**Kick-off: full-size two-legged humanoid robot**

University and company labs want a walking robot of adult size for work on gait, handling and vision. They can't maintain a one-off. We will build 200 a year.

**What it has to do**
- 28 driven body axes and two five-finger hands.
- Stand between 1.5 and 1.85 m tall, and pass an 800 mm doorway with its arms hanging.
- Weigh 65 kg at most, battery included.
- Hold 3 kg in each hand in any arm position. Shoulder to fingertip: 680 mm or more.
- Walk on bent knees, with its whole weight on one leg at each step. Knees fold by 130° or more, for crouching and for the transport case.
- Sense people and furniture all round, and see the floor ahead and its own hands.
- Run for 1 hour at an average of 450 W. Our chargers are for 60 V nominal.

**Where it works**
- Dry indoor rooms with level floors.
- The labs have a gantry with a spreader bar, two upright slings and snap hooks 8 mm thick. The robot hangs there whenever it is unpowered. The slings must also catch a fall at four times its weight.
- Emergency stop on the body and by radio, to ISO 13850.
- A failed joint drive is exchanged as a complete, tested unit.

**Cost and shop**
- Works cost: 45,000 euros or less.
- We are a machining and assembly shop. There is no budget for casting dies, and any forming tool must open in one straight line, without side slides.
- Two fitters assemble each robot with hand tools and a small press.

**Design reasoning**

Sizes are in mm. x is the robot's left, y its back, z up.

## What the weight and the payload ask

1. **Load cases.** At the limit of 65 kg the robot weighs 638 N.
   - Knee, one leg, thigh 27° forward and shin 22° back: the knee lies 285 × sin 27° = 129 ahead of the hip, so 638 × 0.129 = 82 N m.
   - Hip roll on one leg: 638 × 0.087 = 56 N m.
   - Straight arm held out sideways: 3 × 9.81 × 0.656 = 19 N m for the payload, plus about 13 for the arm (estimate) = 32 N m.
   - Caught fall: 65 × 4 / 2 = 130 kg on each sling.

## Sharing out 28 axes

2. **Six axes a leg, seven an arm, two in the neck, none in the waist.** Two waist axes would cost each arm one. With seven, the elbow can move aside while the hand stays in place.

3. **Bone lengths.** Sole to ankle 60, shin 345, thigh 285 and hip 120 put the hip centre at 810. The crown lies 858 above it. The arm is 280 + 240 + 21, and 223 from the last wrist axis to the fingertip.

## Three drives instead of twenty

4. **One module in three sizes drives twenty axes.** Strain-wave units throughout would be slimmer, but the cost aim favours planetary sets in housings that we turn ourselves, in batches of 800 to 2,000 a year. Torque is motor × ratio × 0.9.

| Module | Across | Ratio | Rated N m | Axes |
|---|---|---|---|---|
| Large | 112 | 36:1 | 94 | hip roll, knee |
| Middle | 84 | 36:1 | 42 | hip yaw, hip pitch, shoulder pitch |
| Small | 62 | 96:1 | 36 | ankles, shoulder roll, arm twist, elbow |

   Current limits hold hip roll to 90 N m. Each module carries its own drive board and two encoders, so it can be tested and exchanged whole. Neck, forearm and wrists use eight bought 44 mm servos of 14 N m peak.

5. **No brakes.** The robot hangs when unpowered, so twenty brakes would add cost and mass for little. The price is that it goes limp on a power cut. So the drive boards must short the motor windings when the bus fails, and hold them so without supply, to let the joints sink slowly. How slowly is to be tested in the slings, and how hard the knee link then pulls, as no current limit guards its 10 kN. The shorting circuit has to be worked out first.

## Legs that are light at the bottom

6. **The knee drive sits at mid-thigh, 125 below the hip.** On the knee axis, at 285, the same module would have (285/125)² = 5.2 times the inertia about the hip. Crank and shin lever are both 38 long, so the link passes torque 1:1.
   - Peak torque of 280 N m needs 280 / 0.038 = 7.4 kN in the link at mid-travel.
   - The lever starts 15° from the link's line, so knee angles of 0 and 150° are equally far from dead centre. The effective arm there is 38 × sin 15° = 9.8. The drive limits the link to 10 kN, which leaves 98 N m.
   - Link eyes: 10,000 / (2 × 5 × 10) = 100 MPa nominal, in 42CrMo4.
   - Output bearing: the link pulls 27.5 in front of it. 10 + 2 × 275 / 73 = 17.5 kN, against a static rating of 24.

7. **Two ankle modules in the calf work the foot through rods.** One small module on the pitch axis would give 36 N m. Two together give about 2 × 36 × 48/54 = 64 in pitch (rated 62) and 2 × 36 × 28/54 = 37 in roll. That holds the weight up to 62 / 638 = 97 mm ahead of the ankle continuously, at mid-travel. The foot turns on a steel cross.

8. **Hip roll and yaw cross; pitch lies 120 lower.** The yaw module stands upright in the roll cradle and carries a fork, with the pitch module between its cheeks. A second bearing on roll and on pitch keeps the leg's side load from resting on one output bearing.

## Arms at the edge of their rating

9. **The shoulder roll gets a small module.** It needs 32 N m. With 5:1 in the stage next to the motor, the module would have 80:1 and 30 N m, and could hold that pose only for a limited time; the brief allows no limit. So that stage has 6:1, which makes 96:1 and 0.42 × 96 × 0.9 = 36 N m. The price is speed: all small modules reach 450 instead of 540 degrees a second. Their drives limit the peak to 75 N m, to spare the output teeth. A middle module would cover the load too, but its bought parts alone weigh 0.48 kg more, and it is 22 wider. It also draws (440 − 250) / 60 = 3 A more, too much for the arm's 20 A fuse, loaded with 19. The elbow needs about 15 of 36 N m and the wrist bend about 5 of 6 (estimates).

10. **A hard stop on shoulder pitch, 3° past each end.** Without it a limp arm could fall over the top and wind up its cable.

11. **The wrist's bend servo lies in the forearm** and works through a crank and link. The swing servo turns the hand directly.

## Trunk, hoist and head

12. **Two milled side frames carry arms, head and computers.** Pelvis deck, shelf, computer plate and neck deck tie them together. Two DIN 580 M8 eyes stand in blocks on the neck deck, rated 140 kg each along the shank against 130. About 9.5 of each ring's bore stays open above the covers for the 8 mm hook.

13. **Supply.** 60 V × 10 Ah = 600 Wh, or 1.3 h at 450 W. The stop cuts the motor bus through a contactor while the computers keep running. Either stop, on the body or by radio, makes the robot crouch first.

14. **Head.** A dome lidar hangs under the cap in an open head. A depth camera looks 25° down.

15. **Within each fused branch, cables run from module to module.** Two looms bow round each hip. The ankle feed winds on a sheave of radius 27 at the knee: 150° takes up 71 of cable, which a tray in the thigh stores.

## How each family is made

- Pelvis deck, neck bracket and limb structure: 7075-T6, milled from plate or block, as dies are ruled out; only the thigh posts are turned. Torso frame: 6061-T6 plate, milled, with turned mounts for shoulders and neck.
- All milled pieces: edges broken by 0.3 to 0.5, as those of shins, thigh plates and side frames would cut. The model draws most of them sharp.
- Module housings, shields and caps: turned, with all housing seats in one chucking.
- Knee and ankle cranks, knee link, shafts and ankle rods: 42CrMo4, milled or turned. Wrist link: phosphor bronze.
- Large covers: PC-ABS, injection moulded, walls 2.2 on limbs and collar and 3 on the rest of the torso, drafted for a straight pull. Visor: PC, injection moulded.
- Covers and cable guides with undercuts: PA12, powder printed. Head frame in ABS, thigh backs and cover ribs in PETG: filament printed.
- Sole pads: laser-cut rubber.
- Bought: motors, gear sets, bearings, servos, hands, battery, computers, sensors, contactor, eyes.

## Order of building and service

1. Build and test the modules on their own benches.
2. Build each shin with its knee link, foot and rods. Set it on the knee stub and crank pin of the outer thigh plate, then close the thigh with the inner plate.
3. Join the side frames to the pelvis deck, hang the legs, fit battery, shelf, computers and neck deck.
4. Screw in the hoist eyes; peel their shims until the tight rings lie across the shoulders.
5. Fit the torso covers, then head and arms.
6. Zero the joints in the hoist; hip hangers and thigh plates have holes for the jig's pins.

Chest and back plates come off with a driver through holes in the side covers.

## Check against the brief

- 28 axes, two five-finger hands: met.
- Height: met, 1,669 within 1,500 to 1,850. Doorway: met, 2 × (290 + 52) = 684 wide, of 800.
- Mass: not shown yet. Estimates of 55 to 59 kg lie under the 65, the upper one by only 9%; all pieces have to be summed before release, and the first robot is to be weighed.
- Reach: met, 764 against 680.
- 3 kg in any position: open. On the arm's estimated mass it takes 32 of 36 N m straight out sideways; the arm is to be weighed, and the heat of the shoulder roll motor inside its plastic shell has to be worked out.
- One-leg walking: static knee and hip roll loads are met, 82 of 94 and 56 of 90 N m. Gait is to be tested.
- Knee fold: met, 150° against 130°, with peak torque down to 98 N m at both ends.
- Sensing: missed all round, as face ring and rear pillars shade part of the lidar's view; the rest is to be tested. Range sensors on the head, where they turn with the lidar, must watch the shaded sectors; their number, cost and cable through the neck have to be worked out.
- One hour at 450 W: to be tested; the pack holds 1.3 h. 60 V: met nominally, with 16 cells in series; the labs must still be asked whether their chargers end at the pack's 67.2 V.
- Hoist: met, 33 of 140 kg on each eye. Caught fall: missed, as 130 of 140 kg holds only if the trunk is upright and both slings share the load; a test with a proof load is still to come. A trunk that leans fore or aft bends the rings outside their rating, so the eyes are inspected after such a fall. They aren't for lifting the robot from lying. Swivelling hoist rings, each rated 65 × 4 = 260 kg or more in any direction, must replace them; the neck deck has to be worked out for that pull, and the covers' notches, now 17 wide, for the rings' swing.
- ISO 13850: both stops are fitted; to be assessed. A body button that cut the bus at once would drop the robot limp. So its two contacts go to a stop input on the radio receiver, which tells the computers and opens its own delayed contacts 2 s later: the robot crouches first here too. If the computers have failed, it still drops limp, so the slings must be on. What the delay and the shorted windings mean for a trapped hand has to be assessed.
- Drive exchange: met, as each drive comes out whole. For most, the limb beyond has to come off first; those of knee and hip pitch need the thigh opened.
- Dry, level floors: met by vented covers and rubber soles. The feet have no force sensors; if the gait tests show that motor currents don't tell ground contact well enough, they must get them.
- Two fitters, hand tools and a small press: not settled. The front shields, 0.08 oversize, go into warmed housings, so the works must agree to a heater or the fit must change. Hours and press forces have to be worked out.
- 45,000 euros: not costed; a priced list of all pieces and hours is needed before release. Shared modules, no brakes, no dies and slide-free moulds serve it.

Other weak spots: in the corners of combined ranges covers can touch (chin on collar, thigh on pelvis, wrist cover on cuff), and the controller must keep out. In the hoist a turned head strikes the slings: its brow reaches about 130 from the neck's axis, and they hang 102 to each side. A narrower yaw range for use in the slings has to be worked out.

## Limp falls, bent rings and a shaded view

The model that follows still lacks the shorted windings, hoist rings and range sensors. All three hold up its release.

design.py (build123d, millimetres) builds the pieces and their assembly, and ends with product, the parts list, where each made piece names the folder of its shop programs. Its other words: bodies: what moves as one, the first standing still; joins: how the copies of a body hold; joints: a tree, each at 0 in the pose drawn; loops: pins that close a linkage; couples: gears, screws, belts and cables; cables: drawn only; order: each copy with the way it comes from, and how far; show: about six seconds of the product at work; yearly: how many are made in a year; spec: the ratings, loads, sizes and flows of such a product; drives: what moves each axis; tools: tool points with their payload; balances: it walks, flies, swims or balances; tolerances: datums, sizes and fits that matter, by piece. Part 1 of 5:

FILE: design.py
"""Full-size humanoid robot: 28 body axes and two five-finger hands.

x is the robot's left, y its back, z up. Each link is drawn for the left side, hanging straight,
about its own joint; the torso about the point midway between the hips.
"""

import math
from dataclasses import dataclass, replace
from functools import cache

from build123d import *


X, Y, Z = Vector(1, 0, 0), Vector(0, 1, 0), Vector(0, 0, 1)
PLANES = {"x": (Plane.YZ, X), "y": (Plane.XZ, Y), "z": (Plane.XY, Z)}
ADD, CUT, KEEP = Mode.ADD, Mode.SUBTRACT, Mode.INTERSECT

# ---------------------------------------------------------------- skeleton
HIP_X, HIP_DROP = 87, 120
THIGH, SHIN, ANKLE_HEIGHT = 285, 345, 60
SHOULDER_X, SPINE_Y, SHOULDER_Z = 290, 15, 497
UPPER_ARM, ELBOW_OFFSET, FOREARM, WRIST_OFFSET = 280, 20, 240, 21
NOD_Y, NOD_Z = 25, 660

RANGE = {
    "hip roll": (-18, 38), "hip yaw": (-50, 45), "hip pitch": (-115, 90), "knee": (0, 150),
    "ankle pitch": (-45, 20), "ankle roll": (-15, 15),
    "shoulder pitch": (-180, 90), "shoulder roll": (-20, 120), "arm twist": (-90, 90), "elbow": (-150, 0),
    "forearm twist": (-90, 90), "wrist bend": (-75, 40), "wrist swing": (-40, 40),
    "index": (0, 80), "middle": (0, 80), "ring": (0, 80), "little": (0, 80), "thumb turn": (0, 90), "thumb": (0, 55),
    "neck yaw": (-80, 80), "neck pitch": (-25, 25),
}
POSE = {
    "hip roll": (0, 0), "hip yaw": (0, 0), "hip pitch": (-27, -27), "knee": (49, 49),
    "ankle pitch": (-22, -22), "ankle roll": (0, 0),
    "shoulder pitch": (-60, -34), "shoulder roll": (19.5, 11.5), "arm twist": (-44, -64), "elbow": (-121, -117),
    "forearm twist": (6, 7), "wrist bend": (-1, -3), "wrist swing": (-5, -5),
    "index": (10, 45), "middle": (8, 45), "ring": (10, 45), "little": (16, 54), "thumb turn": (60, 42), "thumb": (45, 32),
    "neck yaw": (-4, -4), "neck pitch": (0, 0),
}

# ---------------------------------------------------------------- fits and fasteners
LEAD_IN = 0.5  # chamfer on pilots and seats
PILOT = 0.1  # play of a pilot that screws then clamp
SLIP = 0.03  # play of a dowel or a plain bush
PRINTED_PILOT, PRINTED_SLIP, DOWEL_SLOT_RUN = 0.5, 0.3, 1  # the same two in a printed piece, whose dowels stand in slots
DOWEL_POSITION = 0.015  # zone of true position of the holes for a module's tail dowels
GRIP = 0.04  # interference of a wrapped bush
BEARING_GRIP, KNEE_BEARING_GRIP = 0.012, 0.03  # interference of a bearing's ring in its bored seat
PIN_GRIP = 0.02  # interference of a ground pin in a reamed hole
SUN_STRAIN = 0.002  # interference of a sun gear's shank, a mm of its diameter
SHRINK = 0.08  # interference of a front shield, which goes into a warmed housing
FLOAT = 0.012  # play of a bearing's ring that finds its own place along the axis
BOND = 0.06  # glue line on a diameter
ZERO_HOLE = 4.2  # for the pin of the jig that sets a joint's zero
SEAM = 0.3  # half the gap between two covers
LOOM_D, TRUNK_D, FEED_D, LEAD_D = 10, 7, 6, 4  # power and CAN cables, with ETFE cores of 4, 3.3, 2 and 0.6 mm2
MAIN_D = 6.5  # single cores of 10 mm2, for the battery and the contactor
CORD_D, CORE_D = 5, 1.6  # 24 V and data cables, and a single core
PHASE_D = {"Large": 2.8, "Middle": 2, "Small": CORE_D}
PITCH = {2: 0.4, 2.5: 0.45, 3: 0.5, 4: 0.7, 5: 0.8, 6: 1, 8: 1.25, 10: 1.5}
CLEARANCE = {2: 2.4, 2.5: 2.9, 2.9: 3.4, 3: 3.4, 4: 4.5, 5: 5.5, 6: 6.6}
HEAD = {2: 3.8, 2.5: 4.5, 2.9: 5.5, 3: 5.5, 4: 7, 5: 8.5, 6: 10}
COUNTERBORE = {2: 4.4, 2.5: 5.1, 2.9: 6.5, 3: 6.1, 4: 7.6, 5: 9.1, 6: 10.6}
KEY = {2: 1.5, 2.5: 2, 3: 2.5, 4: 3, 5: 4, 6: 5}
CAP, SUNK, TAPPING = "ISO4762", "ISO10642", "TAPPING"
BEARINGS = {  # bore, outside, width, outside of the inner ring
    "688": (8, 16, 5, 10.6), "6800": (10, 19, 5, 12.9), "6802": (15, 24, 5, 17.9),
    "6804": (20, 32, 7, 23.8), "6805": (25, 37, 7, 28.8),
}
KNEE_BEARING = (15, 26, 12, 9, 22)  # ISO 12240-1 GE15: bore, outside, width of the inner and the outer ring, sphere

# ---------------------------------------------------------------- joint modules
HUB_PROUD, HUB_RECESS = 2.5, 1.5
LIP = 2  # holds the output bearing
SEAL_BAND, SEAL_ROOM, SEAL_SQUEEZE = 3, 1.2, 0.15  # the recess for the output bearing's own seal, between its rings
SHIELD, SHIELD_FLANGE, SHIELD_SPIGOT, SHIELD_BOSS, REAR_BOSS = 2.5, 2, 1.5, 6.5, 7.5
SPRING_ROOM, SPRING_SQUEEZE, WEB, END_TURNS = 1.2, 0.2, 5, 3
CAP_DEPTH, CAP_WALL = 12.5, 1.5
POLE_RING_D, POLE_RING_T, POLE_RING_GAP = 21, 1.5, 0.5  # the ring runs that far clear of the rear shield
CHIP_HEIGHT, SENSOR_GAP = 1, 1  # the rotor's sensor lies over the rim of the ring
MAGNET_PROUD = POLE_RING_GAP + POLE_RING_T
BOARD_T, BOARD_POST = 1.6, MAGNET_PROUD + SENSOR_GAP + CHIP_HEIGHT
FEED_PITCH, FEED_HOLE = 3.7, 2  # plated holes for the leads of the sockets
THERMISTOR_PADS, THERMISTOR_LEAD_D = (-18.6, -4.8), 1  # under the board, for the sensor in the winding
GAP_PAD, PAD_SQUEEZE = (36, 7, 1.5), 0.4  # lies on the six switches of the bridge
CAP_BOSS_D, CAP_CORNER = 10, 4.2
SOCKET_LENGTH, SOCKET_HEIGHT, SOCKET_WIDTH, SOCKET_R, SOCKET_PLAY, SOCKET_PITCH = 9, 10.6, 17, 3.3, 0.2, 21
AXIAL_DEPTH, AXIAL_PROUD, AXIAL_FLANGE, AXIAL_FEET = 4.5, 2, 1.5, [(-6.5, 0), (6.5, 0)]
PLUG_COLLAR, PLUG_NECK, BOOT, ANGLE_PLUG_LENGTH, ANGLE_PLUG_PITCH = 4.8, 13, 22, 9, 8
SERVO_MOUTH, SERVO_LEAD_PITCH = 5, 4.6
PEG_D, PEGS = 2.2, [(-4.5, -2.6), (4.5, -2.6)]
SPINDLE_D, GEAR_PIN, FLUTE_R = 2, 5, 7


@dataclass(frozen=True)
class DriveBoard:
    """A round board with a flat toward the sockets."""

    name: str
    d: float
    flat: float
    feed_y: float
    bridge_y: float  # the row of switches
    phase_pads: tuple  # y, pitch, hole
    posts: tuple


NARROW_BOARD = DriveBoard("Drive board", 48, 20.7, 15.5, -11.5, (-21, 4.2, 2), ((-20.5, 0), (20.5, 0)))
WIDE_BOARD = DriveBoard("Wide drive board", 67, 31.5, 26, -15, (-29, 6, 2.4), (*NARROW_BOARD.posts, (-23, -18.5), (23, -18.5)))


@dataclass(frozen=True)
class Module:
    """A rotary drive. Its mounting face lies at z = 0, its output points to +z and its plug to +y."""

    name: str
    d: float
    nose_d: float  # pilot of the case
    nose: float  # also the thickness of the plate that carries it
    hub_d: float
    case_bolts: tuple  # count, thread, circle
    hub_bolts: tuple
    dowel: float
    ratio: int
    output_bearing: tuple = ()  # outside, width, bore
    gear: tuple = ()  # outside, inside, length, sun's shank
    stages: tuple = ()  # from the output: ratio, planets, face width
    motor: tuple = ()  # outside, air gap, rotor bore, length
    rotor_bearing: str = ""
    rim_bolts: tuple = ()  # thread, circle
    cap_circle: float = 0  # the cap has screws of its own
    gear_pin: tuple = (10, 0.3)  # length, and how far it is sunk
    servo_length: float = 0

    @property
    def housing(self):
        return self.gear[2] + SHIELD + self.motor[3] + 1 + SHIELD_SPIGOT

    @property
    def back(self):
        return self.servo_length or self.housing + SHIELD_FLANGE + CAP_DEPTH

    @property
    def board(self):
        return WIDE_BOARD if self.motor[0] > WIDE_BOARD.d else NARROW_BOARD

    @property
    def race(self):
        """Where the back of the output bearing lies."""
        return self.nose - LIP - self.output_bearing[1]

    @property
    def face(self):
        return self.nose + HUB_PROUD

    @property
    def seat(self):
        """Where the face of the driven link lies."""
        return self.face - HUB_RECESS

    @property
    def shield_d(self):
        """The bore of the front shield; the stator stops on the step behind it."""
        return self.motor[0] - 2


# At peak torque the air gaps bear 63, 65 and 43 kPa of shear, and the roots of the output stages' teeth 600, 580 and 500 MPa.
LARGE = Module("Large", 112, 90, 10, 60, (8, 5, 101), (6, 6, 46), 5, 36, (86, 13, 60), (90, 75, 26, 10), ((6, 3, 12), (6, 3, 4.5)),
               (98, 74, 64, 22), "6802", (3, 105), 66, (16, 0.3))
MIDDLE = Module("Middle", 84, 66, 7, 50, (8, 4, 76), (6, 5, 38), 4, 36, (61, 8, 45), (68, 57, 20, 7), ((6, 3, 10), (6, 3, 3)),
                (70, 50, 42, 22), "6800", (3, 77))
SMALL = Module("Small", 62, 49, 7, 32, (8, 3, 56), (8, 4, 25), 4, 96, (46, 8, 32), (48, 39, 18, 5), ((4, 5, 5.5), (4, 5, 2.5), (6, 3, 2)),
               (50, 36, 29, 16), "688", (2.5, 55.5), gear_pin=(8, 1.3))
SERVO = Module("Servo", 44, 26, 4, 22, (4, 3, 36), (4, 3, 15), 2, 51, servo_length=41)

# ---------------------------------------------------------------- pelvis and leg
DECK_Z, DECK_TOP = 58, 68
ROLL_FACE_Y, HANGER_Y, HANGER_T = 78, -62, 9
CRADLE_WALL, YAW_FACE_Z = 10, -32
YAW_PLUG_ANGLE = 157.5  # from x: the plug points inward and back, and sinks away from the deck as the leg swings out
FORK_IN, FORK_OUT, FORK_HALF, FORK_ROOF, CHEEK_R, CHEEK_BORE = 46, 58, 31, -53, 38, 19
THIGH_IN, THIGH_OUT, BARREL_R, KNEE_R = 38, 45, 44, 31
KNEE_DRIVE, KNEE_FACE_X = (0, -125), 29
KNEE_CRANK, KNEE_LEVER_ANGLE, KNEE_CRANK_T, KNEE_LINK_T, KNEE_SLOT, KNEE_PIN = 38, 15, 12, 10, 6, 12
KNEE_BOSS_X, KNEE_BOSS_R, STUB_FLANGE_D, STUB_FLANGE_T, STUB_PILOT_D = 31, 22, 40, 3, 19
KNEE_EYE_R = 18
BRIDGE_YS, BRIDGE_ZS, BRIDGE_WEB, BRIDGE_SLOT = (-50, -22), (-220, -186), 4.3, 6.5
GRIP_XS, GRIP_HALF = (30.5, 36.5), 13
FEED_SQUEEZE, FEED_PLAY = 0.4, 0.6  # of the ankle feed, where it is gripped and where it is guided
TRAY_T, TRAY_WALL, TRAY_INLET, TRAY_GRIP, TRAY_OUTLET, TRAY_END = 8.5, 1.5, (36, -96), 14, (-20.2, -3), -226
SHEAVE_T, SHEAVE_R, SHEAVE_WRAP = 9, 27, 125  # to the middle of the feed, which leaves the rim that many degrees from the top
THIGH_POSTS, POST_D = [(-21, -58), (5, -193)], 12
TIE_Y, TIE_ZS = 40, (-38, -54, -70)
SHIN_HALF, CALF_R, ANKLE_DRIVES = 28.5, 33, (-84, -150)
PLUG_WAY_HALF, PLUG_WAY_R, PLUG_WAY_TOP, CALF_COVER_HALF, CALF_COVER_TOP = 10, 9.8, -33, 22, -31
ANKLE_HALF, ANKLE_SLOT, ANKLE_PIN, CROSS_HALF, TRUNNION = 19, 11, 10, 14, 10
ANKLE_CRANK, ANKLE_CRANK_T = 54, 6  # keeps the rods clear of the calf with pitch and roll both at their ends
ROD_X, ROD_FOOT_X, ROD_BALL, ROD_LENGTHS, ROD_D = 25, 28, (-48, 2), (252, 186), 7
BALL_WIDTH, ROD_END_LENGTH, ROD_INSET = 13, 30, 20
FOOT_TOP, SOLE_T = -20, 6
FOOT_PLAN = [(20, -142, 8), (50, -121, 12), (50, -70, 60), (45, -5, 80), (49, 48, 16), (28, 78, 12)]  # one half: x, y, radius
TOE_PAD_Y, HEEL_PAD_Y = -106, 12
GROOVE_D, GROOVES = 6.35, [((8.5 * k, -70, -21.5), (18.5 * k, -114, -35)) for k in range(-2, 3)]  # between the ribs of the instep
THIGH_FRONT = [(0, 0, BARREL_R), (-50, -47, -19), (41, -128, 100), (150, -200, 201)]  # y, z, radius of the arcs under the guard
GUARD_END, GUARD_VENTS = -222, (-62, -205)

# ---------------------------------------------------------------- torso
FRAME_IN, FRAME_OUT = 112, 120
LATTICE_Y, LATTICE_TOP, PLATE_T = -98, 182, 6
SHELF_Z, NECK_DECK_Z, SWITCH_BAR_Y, SWITCH_Z = 250, 572, 84, 450
COMPUTER_Z, FAN_X = 385, 85
SHOULDER_FACE_X, NECK_FACE_Z = 167, 617
BATTERY, BATTERY_Y = (212, 92, 156), 8
POWER_BOARD, POWER_BOARD_Y, STANDOFF = (216, 84), 24, 8
SOCKETS = {  # on the power board; those of the first row stand on both sides
    "knee": (64, -15), "leg": (64, 4), "arm": (64, 15), "shoulder": (64, 26), "hip": (28, 36), "fan": (30, 16), "computer": (23, 3),
    "neck": (0, 26), "stop": (13, 16), "power": (-13, 16), "coil": (13, -11), "resistor": (-95, 26),
    "radio": (26, 25.5), "reset": (-25, 25), "thermostat": (-75, 36), "converter": (-38, -26),
    "minus": (-1, -27), "plus": (14, -27), "contactor": (29, -27), "bus": (44, -27),  # M5 terminals for ring lugs
}
LOOM_X, LOOM_YS, LOOM_Z = 137, (-14, 0), 222
HOIST_X, HOIST_BLOCK_Z, HOIST_SHIM = 102, 578, 0.5
HOIST_THREAD, HOIST_SHANK, HOIST_COLLAR_D, HOIST_COLLAR_T = 8, 13, 20, 6  # lifting eye bolt DIN 580 M8
HOIST_RING_D, HOIST_RING_BORE = 36, 20  # the standard's smallest ring, half sunk in the covers
HOIST_RATING, HOIST_SLANT_RATING, HOIST_SLANT = 140, 100, 45  # working load of one eye, kg: along its shank, and up to that angle in the ring's plane
NECK_CHEEK_X, NECK_CHEEK_T, NECK_SCREW = -22, 5, (6, 14, 5, 5)
RIB_ZS, RIB_T, DRIVER_D, SIDE_BOSS_FOOT = (188, 410), 10, 7, 18
SHELL_FOOT_Z, SOCKET_X, ARM_CABLE_HOLE, COLLAR_TOP = 195, 190, (25, 395), 621
COLLAR_SKIRT, COLLAR_FILLET = (70, 588), 1.2  # radius and height at which the neck's flare ends

# ---------------------------------------------------------------- arm
ROLL_PLATE_Y, TWIST_CAP_Z, ARM_SEAM = 28, -40.5, -102
YOKE_HUB_R, YOKE_HUB_T, YOKE_LUG_R, YOKE_LUG_HALF, YOKE_LUG_T, YOKE_LUG_FILLET = 28, 10, 33, 6, 5.5, 3.5
STOP_OVERRUN, STOP_GAP, STOP_BORE, STOP_R, STOP_SPIGOT = 3, 0.5, 62, 44, 3  # the shoulder's pitch stop lies that many degrees past each end of the range
ELBOW_FACE_X, ELBOW_SLOT, ELBOW_CUP_T, ARM_LINK_T = -19.5, 37.2, 2.5, 9
UPPER_BAR_T, UPPER_BAR_YS, UPPER_JOG, UPPER_FLANGE_T, UPPER_FILLET, ELBOW_RIM_R = 13.5, (-15, 16), 3.5, 15, 4.1, 35
FOREARM_FACE_Z, FOREARM_SHELF, FOREARM_FILLET, FOREARM_SEAM = -113, 10, 4.2, -128
WRIST_FORK_ROOF, WRIST_FORK_HALF = 20, 25.5
BRACKET_HALF, BRACKET_RIB, BRACKET_RIB_Z = 33.5, 6, -22
BEND_FACE_Y, BEND_DRIVE_Z, WRIST_CRANK, WRIST_LEVER_ANGLE, SWING_FACE_X = 17, 74, 15, 17.5, 22.5
WRIST_EAR, WRIST_PIN, WRIST_BORE, HAND_YOKE_T, HAND_YOKE_HALF, HAND_FLANGE_Z, HAND_FLANGE_T = 28, 6, 16, 8, 14, -48, 15
WRIST_RING_T, HAND_CIRCLE = 3, 32
WRIST_WEB_Z, WRIST_WEB_FILLET, WRIST_PLATE_R, WRIST_PLATE_HALF = -33, 7, 23, 25
WRIST_LINK_T, WRIST_LINK_PLAY, LINK_PIN_SHANK, PIN_HEAD_D, PIN_HEAD = 3, 0.15, 5, 7.6, 1
WRIST_EYE_R, WRIST_SHANK, WRIST_NECK_R, WRIST_NECK = 5, 8, 10, 6
FINGERS = {"index": (-28.5, -134), "middle": (-9.5, -137), "ring": (9.5, -134), "little": (28.5, -127)}  # y, z of each knuckle
FINGER_R, PHALANX, FINGERTIP, TIP_RATIO = 8, 40, 46, 1.25
THUMB_ROOT, THUMB_REACH, THUMB_SPREAD = (-14, -21, -92), 16, 68

# ---------------------------------------------------------------- skins: z, half width, front, back, fullness (2 is an ellipse)
WALL, PANEL, BIB_RISE = 2.2, 3, 2.4  # walls of limb covers and of torso covers
DRAFT, FLANK_DRAFT = math.tan(math.radians(0.6)), math.tan(math.radians(2))
BOSS_D, PILOT_D = 6.2, 2.3  # for thread-forming screws
GATE_POCKET = 0.7  # a gate's stub stands up to 0.5 proud of the rim
SHOULDER_GATE, BICEPS_GATES, FOREARM_GATES, CUFF_GATE = 0, {-1: -180, 1: -195}, {-1: -86, 1: -74}, 85  # heights at which the halves are fed
TORSO = (
    (100, 138, -116, 100, 2.7), (230, 150, -128, 112, 2.7), (330, 159, -131, 119, 2.65), (440, 163, -131, 123, 2.6),
    (500, 162, -121, 120, 2.6), (540, 156, -104, 110, 2.65), (566, 146, -83, 96, 2.7), (584, 131, -54, 72, 2.8),
    (594, 108, -22, 42, 2.9), (597, 70, 0, 20, 3),
)
HIPS = ((100, 157, -116, 104, 5.5), (200, 158, -116, 104, 5.5), (300, 157, -112, 104, 5))
SKULL = (
    (627, 8, -82, -64, 2), (632, 24, -93, -36, 2.3), (645, 40, -100, 10, 2.8), (675, 58, -108, 56, 3.2), (715, 75, -116, 73, 3),
    (765, 85, -121, 83, 2.7), (800, 80, -115, 82, 2.45), (830, 65, -88, 71, 2.2), (850, 39, -50, 47, 2), (857, 18, -23, 23, 2),
    (858.5, 3, -3, 5, 2),
)
SHOULDER = (
    (-112, 40, -40, 40, 2), (-85, 41, -41, 40, 2.1), (-55, 43, -43, 40, 2.7), (-28, 47, -44.5, 40, 4), (0, 49, -44.5, 40, 5),
    (22, 44, -44.5, 40, 5), (36, 33, -43, 39, 4.5), (44, 21, -37, 33, 3.5), (48, 10, -22, 19, 2.6), (49.3, 2, -3, 3, 2),
)
BICEPS = ((-275, 38, -46, 24, 2.4), (-235, 45, -50, 36, 2.4), (-190, 48, -50, 43, 2.2), (-150, 44, -45, 43, 2.1), (-92, 39, -39, 39, 2))
ELBOW = (
    (-138, 40, -20, 60, 2), (-103, 43, -22, 62, 2.1), (-65, 46.5, -26, 62, 2.5), (-30, 49.5, -31, 59, 3.2), (0, 50.5, -34, 51, 4),
    (17, 50.5, -31, 42, 4.5), (31, 49.5, -21, 31, 4.5), (39, 45, -7, 18, 4),
)
CUFF = (
    (-27, 8, -31, 31, 4), (-22, 18, -37, 37, 4.5), (-13, 25, -38, 38, 5), (0, 28, -38, 38, 5), (35, 32, -39, 39, 3.2),
    (75, 38, -40, 40, 2.2), (122, 41, -41, 41, 2),
)
PALM = ((-138, 9, -36, 30, 3), (-128, 14, -40, 39, 3.5), (-105, 19, -41, 41, 3), (-82, 26, -39, 40, 2.5), (-64, 27, -32, 33, 2.2), (-51, 22, -22, 22, 2))
CREST_Y, CREST_INSET = 10, 1  # where chest plate and back plate meet over the shoulders; their drafted edges start that far inside the outlines
HOIST_NOTCH = [(-19.5, 0), (-17, -8.5, 5), (17, -8.5, 5), (19.5, 0), (17, 8.5, 5), (-17, 8.5, 5)]  # seen from above: x, y, corner radius
PARTING = {TORSO: ("y", CREST_Y), SHOULDER: ("y", 0), BICEPS: ("y", 0), CUFF: ("y", 0), ELBOW: ("x", 0)}
# Outlines seen from the front, one half: x, z, corner radius
CHEST_EDGE = [(58, 125, 26), (87, 236, 300), (133, 372, 160), (139, 510, 300), (128, 620, 0)]
BIB_EDGE = [(82, 447, 36), (101, 520, 200), (113, 620, 0)]
COLLAR_EDGE = [(72, 563, 32), (76, 640, 0)]
GRILLE_PITCH, GRILLE_Z, GRILLE_R = 49, 518, 19
EAR_EDGE, EAR_RISE, EAR_HOLE = [(21, -20, 20), (19, 87, 13)], 1.2, (6, -13)  # the raised panel on each half of the cuff
COLLAR_VENT_X, COLLAR_VENT_PITCH, COLLAR_VENT_Y, COLLAR_VENTS = 28, 6, -51, (20, 20, 20, 20, 18, 15, 11)  # and the length of each
# Outlines seen from the side: y, z, corner radius
HIP_COVER_EDGE = [(-113, 120, 10), (-113, 284, 112), (98, 284, 70), (98, 120, 10)]
FLANK_EDGE = [(-104, 120, 0), (-104, 291, 86), (88, 291, 62), (88, 120, 0)]
BROW_LINE = [(-76, 620, 0), (-85, 690, 100), (-84, 776, 60), (-38, 818, 60), (110, 850, 0)]
HEAD_WINDOW = [(-66, 668, 10), (-62, 770, 34), (42, 783, 20), (42, 712, 30), (8, 668, 10)]
BAND_EDGE = [(110, 812, 0), (-16, 788, 40), (-63, 764, 36), (-69, 690, 60), (-68, 620, 0)]
CEILING_Z, ATTIC_Z, VISOR_Z, LIDAR_Y = 781, 788, 775, -13
CAMERA, CAMERA_Y, CAMERA_Z, CAMERA_TILT = (80, 24, 23), -90, 789, 25  # the middle of its face, which looks down out of the brow
CAMERA_BASE, CAMERA_VIEW = 50, (87, 58)
CAMERA_LINTEL = 5.2  # above the lenses, so that the window's top edge starts on a full layer
SCOOP = ((-46, -160), (15, -255))  # the slope that lets the elbow fold


# ================================================================ sketches and features
def frame(origin=(0, 0, 0), z=Z, y=None):
    """A place whose own z, and own y if given, point along those ways."""
    y = y if y is not None else Y if abs(z.Z) > 0.9 else Z
    return Plane(origin, y.cross(z), z).location


def circle_of(count, d, first=0):
    turns = [math.radians(first + 360 * k / count) for k in range(count)]
    return [(d / 2 * math.cos(t), d / 2 * math.sin(t)) for t in turns]


def corners(u, v):
    return [(u, v), (-u, v), (-u, -v), (u, -v)]


def both_sides(half):
    return [*half, *[(-u, *rest) for u, *rest in reversed(half)]]


def belt(arcs):
    """The face inside a taut belt laid anticlockwise round circles (u, v, r); a negative radius presses from outside."""
    runs = []
    for (u0, v0, r0), (u1, v1, r1) in zip(arcs, [*arcs[1:], arcs[0]]):
        heading = math.atan2(v1 - v0, u1 - u0) + math.asin((r0 - r1) / math.hypot(u1 - u0, v1 - v0))
        out = Vector(math.sin(heading), -math.cos(heading))
        runs.append((Vector(u0, v0) + out * r0, Vector(u1, v1) + out * r1, heading))
    edges = []
    for (_, _, r), before, after in zip(arcs, [runs[-1], *runs], runs):
        if (before[1] - after[0]).length > 1e-6:
            edges.append(Edge.make_tangent_arc(before[1], (math.cos(before[2]), math.sin(before[2])), after[0]))
        edges.append(Edge.make_line(*after[:2]))
    return Face(Wire(edges))


def outline(points, grow=0.0):
    """The face inside corners (u, v) or (u, v, radius), grown all round by that much."""
    points = [(*p, 0)[:3] for p in points]
    if sum(a[0] * b[1] - b[0] * a[1] for a, b in zip(points, [*points[1:], points[0]])) < 0:
        points.reverse()
    arcs = []
    for before, (u, v, r), after in zip([points[-1], *points], points, [*points[1:], points[0]]):
        here = Vector(u, v)
        a, b = (here - Vector(*before[:2])).normalized(), (Vector(*after[:2]) - here).normalized()
        r = math.copysign(r, a.cross(b).Z)
        centre = here + Z.cross(a + b) / (1 + a.dot(b)) * (r or -grow)
        arcs.append((centre.X, centre.Y, r and r + grow))
    return belt(arcs)


def oblong(u0, u1, v0, v1, r=0):
    return outline([(u0, v0, r), (u1, v0, r), (u1, v1, r), (u0, v1, r)])


def disc(u, v, r):
    return Pos(u, v) * Face(Wire.make_circle(r))


def prism(face, axis, lo, hi):
    """A face drawn in (y, z), (x, z) or (x, y), swept along x, y or z."""
    plane, way = PLANES[axis]
    return Solid.extrude(Pos(way * lo) * plane.location * face, way * (hi - lo))


def slab(faces, axis, lo, hi, mode=ADD):
    """Extrudes one sketch or several between two levels of an axis."""
    add([prism(face, axis, lo, hi) for face in (faces if isinstance(faces, list) else [faces])], mode=mode)


def spun(profile):
    """A solid turned about z from points (diameter, z) or (diameter, z, chamfer)."""
    spots, points = [Vector(p[0] / 2, 0, p[1]) for p in profile], []
    for k, (spot, point) in enumerate(zip(spots, profile)):
        near = (spots[k - 1], spots[(k + 1) % len(spots)])
        points += [spot + (n - spot).normalized() * point[2] for n in near] if len(point) > 2 else [spot]
    return Solid.revolve(Face(Wire.make_polygon(points)), 360, Axis.Z)


def turned(profile, places=(Location(),), mode=ADD):
    """Revolves a profile at each place."""
    solid = spun(profile)
    add([place * solid for place in places], mode=mode)


def drum(d, lo, hi, places=(Location(),), mode=ADD, bore=0):
    turned([(bore, lo), (d, lo), (d, hi), (bore, hi)], places, mode)


def seat(d, depth, places, lead_in=LEAD_IN):
    """A bore with a lead-in, from z = 0 of each place downward."""
    turned([(0, 0), (d + 2 * lead_in, 0), (d, -lead_in), (d, -depth), (0, -depth)], places, CUT)


def limb(root_r, tip_r, length):
    """A tapered rod along -z, round at both ends."""
    with BuildPart() as part:
        revolve(Plane.XZ * (belt([(0, 0, root_r), (0, -length, tip_r)]) & oblong(0, 30, -99, 30)), Axis.Z)
    return part.part


def mirrored(piece):
    with BuildPart() as part:
        mirror(piece, Plane.YZ)
    return part.part


@dataclass(frozen=True)
class Screws:
    """A set of like screws. Each seat lies in the joint face, its z toward the head; grip is what lies under the head."""

    d: float
    length: float
    grip: float
    seats: list
    kind: str = CAP

    def at(self, place):
        return replace(self, seats=[place * s for s in self.seats])


def screws(d, length, grip, points, way=Z, kind=CAP):
    return Screws(d, length, grip, [frame(p, way) for p in points], kind)


def tapping(points, way, grip=2.5):
    return screws(2.9, 9.5 if grip < 4 else 16, grip, points, way, TAPPING)


@dataclass(frozen=True)
class Dowels:
    """A pair of dowels, pressed to the floor of their holes under the joint face. Each seat's z points into the piece that they locate."""

    d: float
    length: float
    sunk: float
    seats: list

    def at(self, place):
        return replace(self, seats=[place * s for s in self.seats])


def dowels(points, way=Z):
    return Dowels(4, 12, 7, [frame(p, way) for p in points])


def dowel_seats(s):
    turned([(0, 0), (s.d - PIN_GRIP, 0), (s.d - PIN_GRIP, -s.sunk), (0, -s.sunk - 0.18 * s.d)], s.seats, CUT)


def dowel_holes(s, depth):
    d = s.d + SLIP
    turned([(0, 0), (d + 2 * LEAD_IN, 0), (d, LEAD_IN), (d, depth), (0, depth + 0.18 * d)], s.seats, CUT)


def clear_holes(s, room=None):
    """Clearance holes, with counterbores or countersinks that rise by room above the grip."""
    room = s.d + 1 if room is None else room
    hole, wide = CLEARANCE[s.d], math.ceil(22.39 * s.d) / 10 if s.kind == SUNK else COUNTERBORE[s.d]
    cone = (wide - hole) / 2 if s.kind == SUNK else 0
    head = [(wide, s.grip), (wide, s.grip + room)] if room else [(wide, s.grip)] if cone else []
    turned([(0, 0), (hole, 0), (hole, s.grip - cone), *head, (0, s.grip + room)], s.seats, CUT)


def thread_depth(s):
    return math.ceil(2 * (s.length - s.grip + 1.5 * PITCH.get(s.d, 1))) / 2


def tapped_holes(s, through=0):
    """Tapped holes, drilled on past the thread; pilot holes for thread-forming screws."""
    depth = through or thread_depth(s)
    if through or s.kind == TAPPING:
        return drum(PILOT_D if s.kind == TAPPING else s.d, -depth, 0, s.seats, CUT)
    core, floor = s.d - PITCH[s.d], depth + 2 * PITCH[s.d]
    turned([(0, 0), (s.d, 0), (s.d, -depth), (core, -depth), (core, -floor), (0, -floor - 0.18 * core)], s.seats, CUT)


def threads_of(*sets):
    return [{"male": False, "d": s.d, "pitch": PITCH[s.d], "from": p.position, "to": (p * Pos(0, 0, -thread_depth(s))).position} for s in sets for p in s.seats]


def posts(s, way=1, d=9.8, length=90):
    """Drafted bosses from the screws' joint face toward the heads (1) or the tips (-1)."""
    return [p * spun([(0, 0), (d, 0), (d + 2 * DRAFT * length, way * length), (0, way * length)]) for p in s.seats]


def wells(*sets, depth=90):
    """The drafted holes down which screws reach the floors of hollow bosses."""
    def well(s):
        hole, wide = CLEARANCE[s.d], COUNTERBORE[s.d]
        return spun([(0, 0), (hole, 0), (hole + 2 * DRAFT * s.grip, s.grip), (wide, s.grip), (wide + 2 * DRAFT * depth, depth), (0, depth)])

    return [p * well(s) for s in sets for p in s.seats]


def pilots(s, depth):
    """Cores out the bosses that thread-forming screws go into."""
    turned([(0, 0), (PILOT_D, 0), (PILOT_D - 2 * DRAFT * depth, -depth), (0, -depth)], s.seats, CUT)


def drafted(points, axis, parting, far, grow=0.0, way=1):
    """An outline swept from a parting plane, growing (1) or shrinking (-1) by the draft."""
    plane, along = PLANES[axis]
    ends = ((parting, grow), (far, grow + way * DRAFT * abs(far - parting)))
    return Solid.make_loft([Pos(along * level) * plane.location * outline(points, by).outer_wire() for level, by in ends], ruled=True)


def evened(rows, count=22):
    """Rows at even steps, on curves through the given ones that never overshoot them."""
    steps = [math.hypot(b[0] - a[0], max(abs(v - u) for u, v in zip(a[1:4], b[1:4]))) for a, b in zip(rows, rows[1:])]
    rates = [[(v - u) / h for u, v in zip(a, b)] for a, b, h in zip(rows, rows[1:], steps)]
    slopes = [rates[0], *([2 * p * q / (p + q) if p * q > 0 else 0 for p, q in zip(a, b)] for a, b in zip(rates, rates[1:])), rates[-1]]
    for i in range(count):
        s, k = i * sum(steps) / (count - 1), 0
        while k < len(steps) - 1 and s > steps[k]:
            s, k = s - steps[k], k + 1
        t, h = s / steps[k], steps[k]
        yield [(1 + 2 * t) * (1 - t) ** 2 * a + t * (1 - t) ** 2 * h * p + t * t * (3 - 2 * t) * b + t * t * (t - 1) * h * q
               for a, b, p, q in zip(rows[k], rows[k + 1], slopes[k], slopes[k + 1])]


def section(z, half, front, back, fullness, axis="", level=0, count=28):
    """Points round one row; the flanks lean in from the parting plane across that axis."""
    middle = level if axis == "y" else (front + back) / 2
    for k in range(count):
        turn = 2 * math.pi * (k + 3.5) / count
        c, s = math.cos(turn), math.sin(turn)
        reach = (abs(c) ** fullness + abs(s) ** fullness) ** (-1 / fullness)
        u, v, deep = reach * c, reach * s, back - middle if s > 0 else middle - front
        yield Vector(u * (half - FLANK_DRAFT * deep * abs(v) * (axis == "y")), middle + v * (deep - FLANK_DRAFT * half * abs(u) * (axis == "x")), z)


@cache
def skin(rows, inset=0.0):
    """The smooth solid lofted through rows, or the one that lies inset below its surface."""
    grid, wires = [list(section(*row, *PARTING.get(rows, ()))) for row in evened(rows)], []
    for i, ring in enumerate(grid):
        below, above = grid[max(i - 1, 0)], grid[min(i + 1, len(grid) - 1)]
        points = [p - (ring[(k + 1) % len(ring)] - ring[k - 1]).cross(above[k] - below[k]).normalized() * inset for k, p in enumerate(ring)]
        if i in (0, len(grid) - 1):
            level = sum(p.Z for p in points) / len(points)
            points = [Vector(p.X, p.Y, level) for p in points]
        wires.append(Wire([Edge.make_spline(points, periodic=True, parameters=list(range(len(points) + 1)))]))
    return Solid.make_loft(wires)


# ================================================================ standard parts
def make_screw(kind, d, length):
    with BuildPart() as part:
        if kind == SUNK:
            turned([(0, -length), (d, -length), (d, -0.62 * d), (2.24 * d, 0), (0, 0)])
            top, key = 0, {3: 2, 4: 2.5, 5: 3}[d]
        elif kind == CAP:
            turned([(0, -length), (d, -length), (d, 0), (HEAD[d], 0), (HEAD[d], d), (0, d)])
            top, key = d, KEY[d]
        else:
            turned([(0, -length), (0.6, -length), (d, 2.3 - length), (d, 0), (HEAD[d], 0), (HEAD[d], 2.4, 1), (0, 2.4)])
            slab([oblong(-1.4, 1.4, -0.4, 0.4), oblong(-0.4, 0.4, -1.4, 1.4)], "z", 1.1, 2.4, CUT)
            return part.part
        with BuildSketch(Plane.XY.offset(top)):
            RegularPolygon(key / 2, 6, major_radius=False)
        extrude(amount=-0.55 * d, mode=CUT)
    return part.part


def make_nut(d, height, flats, insert=0):
    """Thin (ISO 4035), or with a nylon insert (ISO 7040)."""
    with BuildPart() as part:
        with BuildSketch():
            RegularPolygon(flats / 2, 6, major_radius=False)
            Circle(d / 2, mode=CUT)
        extrude(amount=height)
        if insert:
            turned([(d, height), (flats - 0.6, height), (flats - 2, height + insert), (d, height + insert)])
    return part.part


def make_ring(bore, d, width):
    """A bush, spacer, magnet ring or bearing ring that stands on z = 0."""
    with BuildPart() as part:
        turned([(bore, 0, 0.3), (d, 0, 0.3), (d, width, 0.3), (bore, width, 0.3)])
    return part.part


def make_pin(d, length):
    with BuildPart() as part:
        turned([(0, 0), (d, 0, d / 10), (d, length, d / 10), (0, length)])
    return part.part


def make_wave_spring(number):
    """Drawn a little higher than the room that it is squeezed into."""
    d, rise, strip = BEARINGS[number][1] - 0.2, SPRING_ROOM + 2 * SPRING_SQUEEZE, 0.25
    with BuildPart() as part:
        with BuildSketch(Plane.XZ):
            with BuildLine():
                waves = [Spline((-d / 2, z), (0, z + rise - strip), (d / 2, z), tangents=(X, X)) for z in (0, strip)]
                for end in (0, 1):
                    Line(waves[0] @ end, waves[1] @ end)
            make_face()
        extrude(amount=d, both=True)
        drum(d - 0.02, 0, 2 * rise, mode=KEEP, bore=d - 2.2)
    return part.part


def raceway(d, width):
    """The groove in which the balls hold one ring of a bearing to the other; drawn as a V"""
    return [(d, width / 2 - 0.7), (d - 1, width / 2), (d, width / 2 + 0.7)]


def make_inner_ring(number):
    bore, _, width, race = BEARINGS[number]
    with BuildPart() as part:
        turned([(bore, 0, 0.3), (race, 0, 0.3), *raceway(race, width), (race, width, 0.3), (bore, width, 0.3)])
    return part.part


def make_outer_ring(number):
    """With its balls and seals, which lie a little below the rings' faces."""
    bore, d, width, race = BEARINGS[number]
    land = d - (race - bore)
    with BuildPart() as part:
        turned([(race + 0.1, 0.3), (land, 0.3), (land, 0), (d, 0, 0.3), (d, width, 0.3), (land, width), (land, width - 0.3), (race + 0.1, width - 0.3),
                *reversed(raceway(race + 0.1, width))])
    return part.part


def make_shoulder_screw(d, shoulder, thread, thread_length, head_d, head):
    """Its shoulder bears at z = 0."""
    with BuildPart() as part:
        turned([(0, -thread_length), (thread, -thread_length), (thread, 0), (d - SLIP, 0), (d - SLIP, shoulder),
                (head_d, shoulder), (head_d, shoulder + head, 0.4), (0, shoulder + head)])
        with BuildSketch(Plane.XY.offset(shoulder + head)):
            RegularPolygon(d / 4, 6, major_radius=False)
        extrude(amount=-0.7 * head, mode=CUT)
    return part.part


# ================================================================ joint modules
def case_screws(m):
    """From the plate that carries a module into its mounting face."""
    count, d, circle = m.case_bolts
    points = circle_of(count, circle, 180 / count)
    if m is SERVO:
        return screws(d, 8, m.nose - 0.2, points, kind=SUNK)
    return screws(d, {3: 10, 4: 10, 5: 14}[d], m.nose - d - 0.2, points)


def hub_screws(m, thickness=None, kind=CAP):
    """From a driven link of that thickness into the output hub; of eight places, the dowels take two."""
    count, d, circle = m.hub_bolts
    grip = (thickness - HUB_RECESS - 0.2 - d * (kind == CAP)) if thickness else 0
    length = 2 * math.floor((grip + 1.7 * d) / 2) if thickness else 1.7 * d
    return screws(d, length, grip, [(u, v, m.face) for u, v in circle_of(count, circle, 45 * (count == 4)) if abs(u) > d], kind=kind)


def rim_points(m, angle, z):
    return [(u, v, z) for u, v in corners(*circle_of(1, m.rim_bolts[1], angle)[0])]


def rim_screws(m):
    """Through cap and rear shield into the housing; on the large module through the shield alone."""
    if m.cap_circle:
        return screws(3, 8, SHIELD_FLANGE, rim_points(m, 45, -m.housing))
    return screws(m.rim_bolts[0], 16, 11, rim_points(m, 30, -m.housing))


def tail_screws(m, thickness=5.5):
    """From a piece behind a small module, through cap and shield, into the housing."""
    return screws(3, 25, m.back - m.housing + thickness, rim_points(m, 60, -m.housing))


def tail_dowels(m):
    """Carry the torque of a module that hangs by its back."""
    return Dowels(3, 16, CAP_DEPTH, [frame((side * m.rim_bolts[1] / 2, 0, -m.back), -Z) for side in (-1, 1)])


def cap_screws(m):
    return screws(3, 12, 8.5, [(u, v, CAP_DEPTH - m.back) for u, v in circle_of(6, m.cap_circle)])


def board_screws(m):
    return screws(2, 5, BOARD_T, [(u, v, CAP_DEPTH - m.back - BOARD_POST) for u, v in m.board.posts])


def from_behind(s):
    return replace(s, seats=[p * Rot(180, 0, 0) for p in s.seats])


def dowel_places(m):
    return [Pos(0, v * m.hub_bolts[2] / 2, m.face) for v in (-1, 1)]


def gear_pins(m):
    """Two radial pins carry the ring gear's torque. The ring slides in with retaining compound, and is turned to meet them before that cures."""
    return [frame((side * (m.d / 2 - m.gear_pin[1]), 0, 6 - m.gear[2]), -X * side) for side in (-1, 1)]


def lead_hole(m):
    """Where the three phase leads pass the rear shield."""
    return Vector(0, -(m.motor[0] + m.motor[1]) / 4, -m.housing)


def rim_sockets(m):
    """The places of the sockets that lie in the rim of a module's cap."""
    xs = (SOCKET_PITCH / 2, -SOCKET_PITCH / 2) if m is LARGE else (0,)
    span = xs[0] - xs[-1] + SOCKET_WIDTH + SOCKET_PLAY
    return [Pos(x, round(math.sqrt(m.d ** 2 - span ** 2) / 2, 1), CAP_DEPTH - m.back) for x in xs]


def port(m):
    """The middle of the face in which a module's plugs sit."""
    if m is SERVO:
        return Vector(0, m.d / 2, 4.5 - m.back)
    return Vector(0, rim_sockets(m)[0].position.Y, CAP_DEPTH - m.back - SOCKET_HEIGHT / 2)


def plug_place(m, which):
    """The middle of a socket's face, with z outward: "centre" is the axial socket, "in" the first in the rim, "out" or "rim" the last."""
    if which == "centre":
        return frame((0, 0, -m.back - AXIAL_PROUD), -Z)
    return frame(port(m) + X * rim_sockets(m)[0 if which == "in" else -1].position.X, Y, -Z)

def sink_face(m):
    """The face of the rib that takes the bridge's heat into the cap."""
    return CAP_DEPTH - m.back - BOARD_POST - BOARD_T - CHIP_HEIGHT - GAP_PAD[2] + PAD_SQUEEZE


def case_seat(m, place, lead_in=True):
    """In a link: the bore for a module's nose, and its screw holes."""
    if lead_in:
        seat(m.nose_d, m.nose, [place * Rot(180, 0, 0)])
    else:
        drum(m.nose_d, 0, m.nose, [place], CUT)
    clear_holes(case_screws(m).at(place))


def hub_seat(m, place, thickness, kind=CAP, room=None, blind=False):
    """In a link: the recess for a module's hub, with holes for its dowels and screws."""
    seat(m.hub_d + PILOT, HUB_RECESS, [place * Pos(0, 0, m.seat) * Rot(180, 0, 0)])
    d, depth = m.dowel + SLIP, m.dowel + 1.5 if blind else thickness - HUB_RECESS
    turned([(0, 0), (d, 0), (d, depth), (0, depth + 0.18 * d * blind)], [place * p for p in dowel_places(m)], CUT)
    clear_holes(hub_screws(m, thickness, kind).at(place), room)


def printed_hub_seat(m, place, thickness, room):
    """In a printed link the recess is wider, and the dowels bear on the flanks of radial slots."""
    seat(m.hub_d + PRINTED_PILOT, HUB_RECESS, [place * Pos(0, 0, m.seat) * Rot(180, 0, 0)])
    oval = belt([(0, way * DOWEL_SLOT_RUN / 2, (m.dowel + PRINTED_SLIP) / 2) for way in (-1, 1)])
    add([place * p * prism(oval, "z", 0, thickness - HUB_RECESS) for p in dowel_places(m)], mode=CUT)
    clear_holes(hub_screws(m, thickness).at(place), room)


def make_housing(m):
    race_d, gear_d, gear_length, motor_d = m.output_bearing[0], m.gear[0], m.gear[2], m.motor[0]
    race_seat, stack = race_d - BEARING_GRIP, -gear_length - SHIELD - 0.5 - END_TURNS
    step = [(m.shield_d, -gear_length), (gear_d, -gear_length, 0.3)] * (m.shield_d > gear_d)
    with BuildPart() as part:
        turned([(race_d - 4, m.nose, 0.3), (m.nose_d - PILOT, m.nose, LEAD_IN), (m.nose_d - PILOT, 0), (m.d, 0, LEAD_IN), (m.d, -m.housing, 0.3),
                (motor_d, -m.housing, 0.3), (motor_d, stack), (m.shield_d, stack, 0.3), *step, (gear_d, m.race - LIP),
                (race_seat, m.race - LIP, LEAD_IN), (race_seat, m.nose - LIP), (race_d - 4, m.nose - LIP)])
        drum(GEAR_PIN - PIN_GRIP, -2, m.gear_pin[0], gear_pins(m), CUT)
        if m is LARGE:
            slab([disc(u, v, FLUTE_R) for u, v in circle_of(24, m.d + 2 * (FLUTE_R - 1), 7.5)], "z", -m.housing, -m.gear[2], CUT)  # cooling flutes over the stator
        tapped_holes(case_screws(m))
        tapped_holes(from_behind(rim_screws(m)))
        if m is SMALL:
            tapped_holes(from_behind(tail_screws(m, ELBOW_CUP_T)))
    return part.part


def make_front_shield(m):
    """Shuts the gear room and carries the rotor's front bearing."""
    _, d, width, _ = BEARINGS[m.rotor_bearing]
    z, rim, bore = -m.gear[2], m.shield_d + SHRINK, d + 2 * FLOAT  # the housing's grip closes the bore by half of its play
    with BuildPart() as part:
        turned([(d - 2, z), (rim, z, LEAD_IN), (rim, z - SHIELD), (d + 4, z - SHIELD), (d + 4, z - SHIELD_BOSS),
                (bore, z - SHIELD_BOSS, 0.3), (bore, z - SHIELD_BOSS + width), (d - 2, z - SHIELD_BOSS + width)])
    return part.part


def make_rear_shield(m):
    """Carries the rotor's floating bearing with its spring, the sockets, and the drive board on posts."""
    _, d, width, _ = BEARINGS[m.rotor_bearing]
    z = -m.housing - SHIELD_FLANGE
    inside, floor = SHIELD_SPIGOT - m.housing, z + REAR_BOSS - width - SPRING_ROOM
    with BuildPart() as part:
        turned([(d - 2, z), (m.d, z), (m.d, -m.housing, 0.3), (m.motor[0] - 2 * SLIP, -m.housing), (m.motor[0] - 2 * SLIP, inside, LEAD_IN), (d + 4, inside),
                (d + 4, z + REAR_BOSS), (d + FLOAT, z + REAR_BOSS, 0.3), (d + FLOAT, floor), (d - 2, floor)])
        drum(PEG_D, 0, inside - z, [place * Pos(peg) for place in rim_sockets(m) for peg in PEGS], CUT)
        drum(5, 0, BOARD_POST, board_screws(m).seats)
        tapped_holes(from_behind(board_screws(m)), through=inside - z + BOARD_POST)
        drum(2.5 * PHASE_D[m.name] + 1.5, -SHIELD_FLANGE, SHIELD_SPIGOT, [Pos(lead_hole(m))], CUT)
        clear_holes(from_behind(rim_screws(m)), 0)
        if m is SMALL:
            clear_holes(from_behind(tail_screws(m)), 0)
        if m.cap_circle:
            tapped_holes(from_behind(cap_screws(m)), through=inside - z)
    return part.part


def notch_floor(m):
    """Where the notch for the sockets has broken through the wall of a cap."""
    return port(m).Y - SOCKET_LENGTH


def socket_outline(width, height, grow=0.0):
    return outline([(u, v, SOCKET_R) for u, v in corners(width / 2, height / 2)], grow)


def mouth():
    """Two cut corners key the plug. It is drawn shallow and without its latch"""
    u, v = SOCKET_WIDTH / 2 - 1, SOCKET_HEIGHT / 2 - 1.5
    return outline([(-u, -v, 1.5), (u, -v, 1.5), (u, v - 1.5), (u - 1.5, v), (1.5 - u, v), (-u, v - 1.5)])


def make_socket():
    """Stands on two pegs in the rear shield, and the cap holds it down."""
    middle = Pos(0, SOCKET_HEIGHT / 2)
    with BuildPart() as part:
        slab(middle * socket_outline(SOCKET_WIDTH, SOCKET_HEIGHT), "y", -SOCKET_LENGTH, 0)
        slab(middle * mouth(), "y", -1, 0, CUT)
        drum(PEG_D - BOND, -1.8, 0, [Pos(peg) for peg in PEGS])
    return part.part


def make_axial_socket():
    """Stands on the drive board, and is soldered before the cap goes over it and traps its flange. The back of the cap is z = 0."""
    board, flange = BOARD_POST + BOARD_T - CAP_DEPTH, -CAP_WALL - SOCKET_PLAY
    with BuildPart() as part:
        slab(socket_outline(SOCKET_WIDTH, SOCKET_HEIGHT), "z", -AXIAL_DEPTH, AXIAL_PROUD)
        slab(socket_outline(SOCKET_WIDTH, SOCKET_HEIGHT, AXIAL_FLANGE), "z", flange - AXIAL_FLANGE, flange)
        slab(mouth(), "z", AXIAL_PROUD - 1, AXIAL_PROUD, CUT)
        drum(3.6, board, -AXIAL_DEPTH, [Pos(foot) for foot in AXIAL_FEET])
        drum(PEG_D - BOND, board - 1.4, board, [Pos(foot) for foot in AXIAL_FEET])
    return part.part


def make_loom_plug():
    """The straight plug, with a square neck and a moulded boot. It passes the hip's hollow stub."""
    with BuildPart() as part:
        slab(mouth(), "z", -1, 0)
        slab(socket_outline(SOCKET_WIDTH, SOCKET_HEIGHT), "z", 0, PLUG_COLLAR)
        slab(socket_outline(PLUG_NECK, PLUG_NECK), "z", PLUG_COLLAR, 12)
        turned([(0, 12), (PLUG_NECK - 0.4, 12), (LOOM_D + 2, BOOT), (0, BOOT)])
    return part.part


def make_angle_plug():
    """Moulded over the cable that arrives and the one that goes on, each at the angle of its route, so that one socket serves both."""
    with BuildPart() as part:
        slab(socket_outline(SOCKET_WIDTH, SOCKET_HEIGHT), "z", 0, ANGLE_PLUG_LENGTH)
        fillet(part.faces().sort_by(Axis.Z)[-1].edges(), 1)
        slab(mouth(), "z", -1, 0)
    return part.part


def cap_pockets(m):
    """The floor of a cap beside its rib. In the small cap the rib runs from wall to wall."""
    length, width, _ = GAP_PAD
    half, y = m.d if m is SMALL else length / 2 + 1, m.board.bridge_y
    floor = disc(0, 0, (m.motor[0] - 1) / 2) - oblong(-half, half, y - width / 2, y + width / 2, 1)
    return [face.fillet_2d(CAP_CORNER, face.vertices().filter_by_position(Axis.Y, y - width, y + width)) if m is SMALL else face for face in floor.faces()]


def make_cap(m):
    rim, floor, bore, rib = CAP_DEPTH - m.back, CAP_WALL - m.back, m.motor[0] - 1, sink_face(m)
    with BuildPart() as part:
        turned([(0, -m.back), (m.d, -m.back, 4 if m.cap_circle else LEAD_IN), (m.d, rim, 0.3), (bore, rim), (bore, rib), (0, rib)])
        slab(cap_pockets(m), "z", floor, rib, CUT)
        if m.cap_circle:
            drum(CAP_BOSS_D, floor - rim, 0, cap_screws(m).seats)
            clear_holes(from_behind(cap_screws(m)))
            drum(9, -rim_screws(m).d - 3, 0, rim_screws(m).seats, CUT)
        else:
            clear_holes(from_behind(rim_screws(m)), 0)
            clear_holes(from_behind(rim_screws(m)))
        if m is SMALL:
            clear_holes(from_behind(tail_screws(m)), 0)
            dowel_seats(tail_dowels(m))
        if m is MIDDLE:
            slab(socket_outline(SOCKET_WIDTH, SOCKET_HEIGHT, 2 * SOCKET_PLAY), "z", -m.back, floor, CUT)
        half = (SOCKET_WIDTH + SOCKET_PLAY) / 2
        notch = oblong(-half, half, rim - SOCKET_HEIGHT - SOCKET_PLAY / 2, rim + 5, SOCKET_R)
        slab([Pos(place.position.X, 0) * notch for place in rim_sockets(m)], "y", notch_floor(m), m.d, CUT)
    return part.part


def make_gap_pad():
    """Sticks to the cap's rib, at z = 0, and is drawn at its free thickness."""
    length, width, thickness = GAP_PAD
    with BuildPart() as part:
        slab(oblong(-length / 2, length / 2, -width / 2, width / 2), "z", 0, thickness)
    return part.part


def shaft_levels(m):
    """Front end, the two bearing shoulders and rear end of the rotor shaft."""
    rear = -m.housing - SHIELD_FLANGE
    return -m.gear[2] - 0.5, -m.gear[2] - SHIELD_BOSS, rear + REAR_BOSS, rear - 1


def rotor_middle(m):
    return SHIELD_SPIGOT + 0.5 - m.housing + m.motor[3] / 2


def make_rotor_shaft(m):
    """Its bore is relieved under the front journal, so that the sun's shank grips only between the bearings."""
    journal, shoulder = BEARINGS[m.rotor_bearing][0] + BEARING_GRIP / 2, BEARINGS[m.rotor_bearing][3]
    front, first, second, rear = shaft_levels(m)
    bore, web = m.gear[3], m.motor[2] - BOND
    high, low = rotor_middle(m) + WEB / 2, rotor_middle(m) - WEB / 2
    with BuildPart() as part:
        turned([(bore + 0.2, front, 0.3), (journal, front, 0.3), (journal, first), (shoulder, first), (shoulder, high), (web, high, LEAD_IN), (web, low, LEAD_IN),
                (shoulder, low), (shoulder, second), (journal, second), (journal, rear, 0.3), (bore, rear), (bore, first), (bore + 0.2, first)])
    return part.part


def make_stator(m):
    """The lamination stack, with the potted end turns on each side."""
    d, gap, _, length = m.motor
    with BuildPart() as part:
        drum(d - BOND, END_TURNS, length - END_TURNS, bore=gap + 0.5)
        drum(d - 3, 0, length, bore=gap + 2.5)
    return part.part


def make_rotor(m):
    """The magnets on their steel sleeve, whose inner rib stops on the shaft's web."""
    _, gap, bore, length = m.motor
    half = length / 2 - 2
    with BuildPart() as part:
        turned([(bore, -half, 0.3), (gap - 0.5, -half, 0.3), (gap - 0.5, half, 0.3), (bore, half, 0.3)])
        drum(bore + 1, -WEB / 2 - 1.5, -WEB / 2, bore=bore - 3)
    return part.part


def make_ring_gear(m):
    """Its collar clamps the outer ring of the output bearing."""
    d, bore, length, _ = m.gear
    collar, shoulder = m.output_bearing[0] - 0.2, m.race - LIP
    with BuildPart() as part:
        turned([(bore, m.race), (collar, m.race), (collar, shoulder), (d - BOND, shoulder, LEAD_IN), (d - BOND, -length), (bore, -length)])
        drum(GEAR_PIN + SLIP, 0, m.gear_pin[0] + 0.2, gear_pins(m), CUT)
    return part.part


def make_carrier(m):
    """The output hub, whose two shoulders hold the bearing's inner ring."""
    _, bore, length, _ = m.gear
    journal, front, plate = m.output_bearing[2], m.nose - LIP, m.race - LIP
    spider, top = (length + plate - 0.5 - sum(face for *_, face in m.stages)) / (len(m.stages) - 1), plate
    with BuildPart() as part:
        turned([(0, m.face), (m.hub_d, m.face, LEAD_IN), (m.hub_d, front + 0.8), (m.hub_d + 2, front + 0.8), (m.hub_d + 2, front), (journal, front),
                (journal, m.race), (journal + 4, m.race), (journal + 4, m.race - 0.5), (bore - 2, m.race - 0.5), (bore - 2, plate), (0, plate)])
        for ratio, planets, face in m.stages:  # the planets of all stages stand on it at their root circles
            sun = bore / (ratio - 1)
            if top < plate:
                drum(bore - 6, top, top + spider, bore=sun + 2)
            drum((bore - sun) / 2 - 0.6, top - face, top, [Pos(p) for p in circle_of(planets, (bore + sun) / 2, 90)])
            top -= face + spider
        turned([(0, 0), (m.dowel, 0), (m.dowel, m.dowel, LEAD_IN), (0, m.dowel)], dowel_places(m))
        drum(m.hub_bolts[1], -thread_depth(hub_screws(m)), 0, hub_screws(m).seats, CUT)
        drum(SPINDLE_D, plate, 2, mode=CUT)
    return part.part


def make_sun(m):
    """Pressed into the bare rotor shaft, up to its shoulder."""
    (_, ring, _, shank), (ratio, _, face) = m.gear, m.stages[-1]
    front, _, end, _ = shaft_levels(m)
    d, tip, tight = ring / (ratio - 1), front + 1 + face, shank * (1 + SUN_STRAIN) + 0.002
    with BuildPart() as part:
        turned([(SPINDLE_D + 0.6, tip), (d, tip, 0.3), (d, front), (tight, front), (tight, end, 0.3), (SPINDLE_D + 0.6, end)])
    return part.part


def make_output_ring(m, outer):
    d, width, bore = m.output_bearing
    race = (d + bore) / 2
    with BuildPart() as part:
        add(make_ring(race + 0.1, d, width) if outer else make_ring(bore, race, width))
        drum(race + SEAL_BAND, width - SEAL_ROOM, width, mode=CUT, bore=race - SEAL_BAND)
    return part.part


def make_seal(m):
    """Comes in the output bearing, below the faces of its rings. Its lip is drawn free, and presses on the inner ring."""
    d, width, bore = m.output_bearing
    rim, lip = (d + bore) / 2 + SEAL_BAND, (d + bore) / 2 - SEAL_BAND - 2 * SEAL_SQUEEZE
    low, high = width - SEAL_ROOM, width - 0.3
    with BuildPart() as part:
        turned([(rim, low), (rim, high), (lip, high), (lip, high - 0.5), (rim - 2, high - 0.5), (rim - 2, low)])
    return part.part


def magnet_face(m):
    return CAP_DEPTH - m.back - MAGNET_PROUD


def make_output_magnet(m):
    """Its spindle brings the hub's angle through the hollow rotor shaft to the board."""
    face = magnet_face(m)
    with BuildPart() as part:
        turned([(0, 2), (SPINDLE_D - BOND, 2), (SPINDLE_D - BOND, face + 2.5), (4, face + 2.5), (4, face), (0, face)])
    return part.part


def make_rotor_magnet(m):
    """Its fourteen poles give 55 mT or more at the rim, and cancel on the axis, where the output's sensor lies. Its hub stops on the bearing."""
    journal, _, width, _ = BEARINGS[m.rotor_bearing]
    hub = MAGNET_PROUD + REAR_BOSS - width
    with BuildPart() as part:
        turned([(journal + BOND, 0), (POLE_RING_D, 0), (POLE_RING_D, POLE_RING_T), (journal + 2, POLE_RING_T), (journal + 2, hub), (journal + BOND, hub)])
    return part.part


def board_notches(board):
    """Where the wide board passes the bosses of the large cap: x, y, radius."""
    return [(u, v, CAP_BOSS_D / 2 + 0.5) for u, v in circle_of(6, LARGE.cap_circle) if board is WIDE_BOARD]
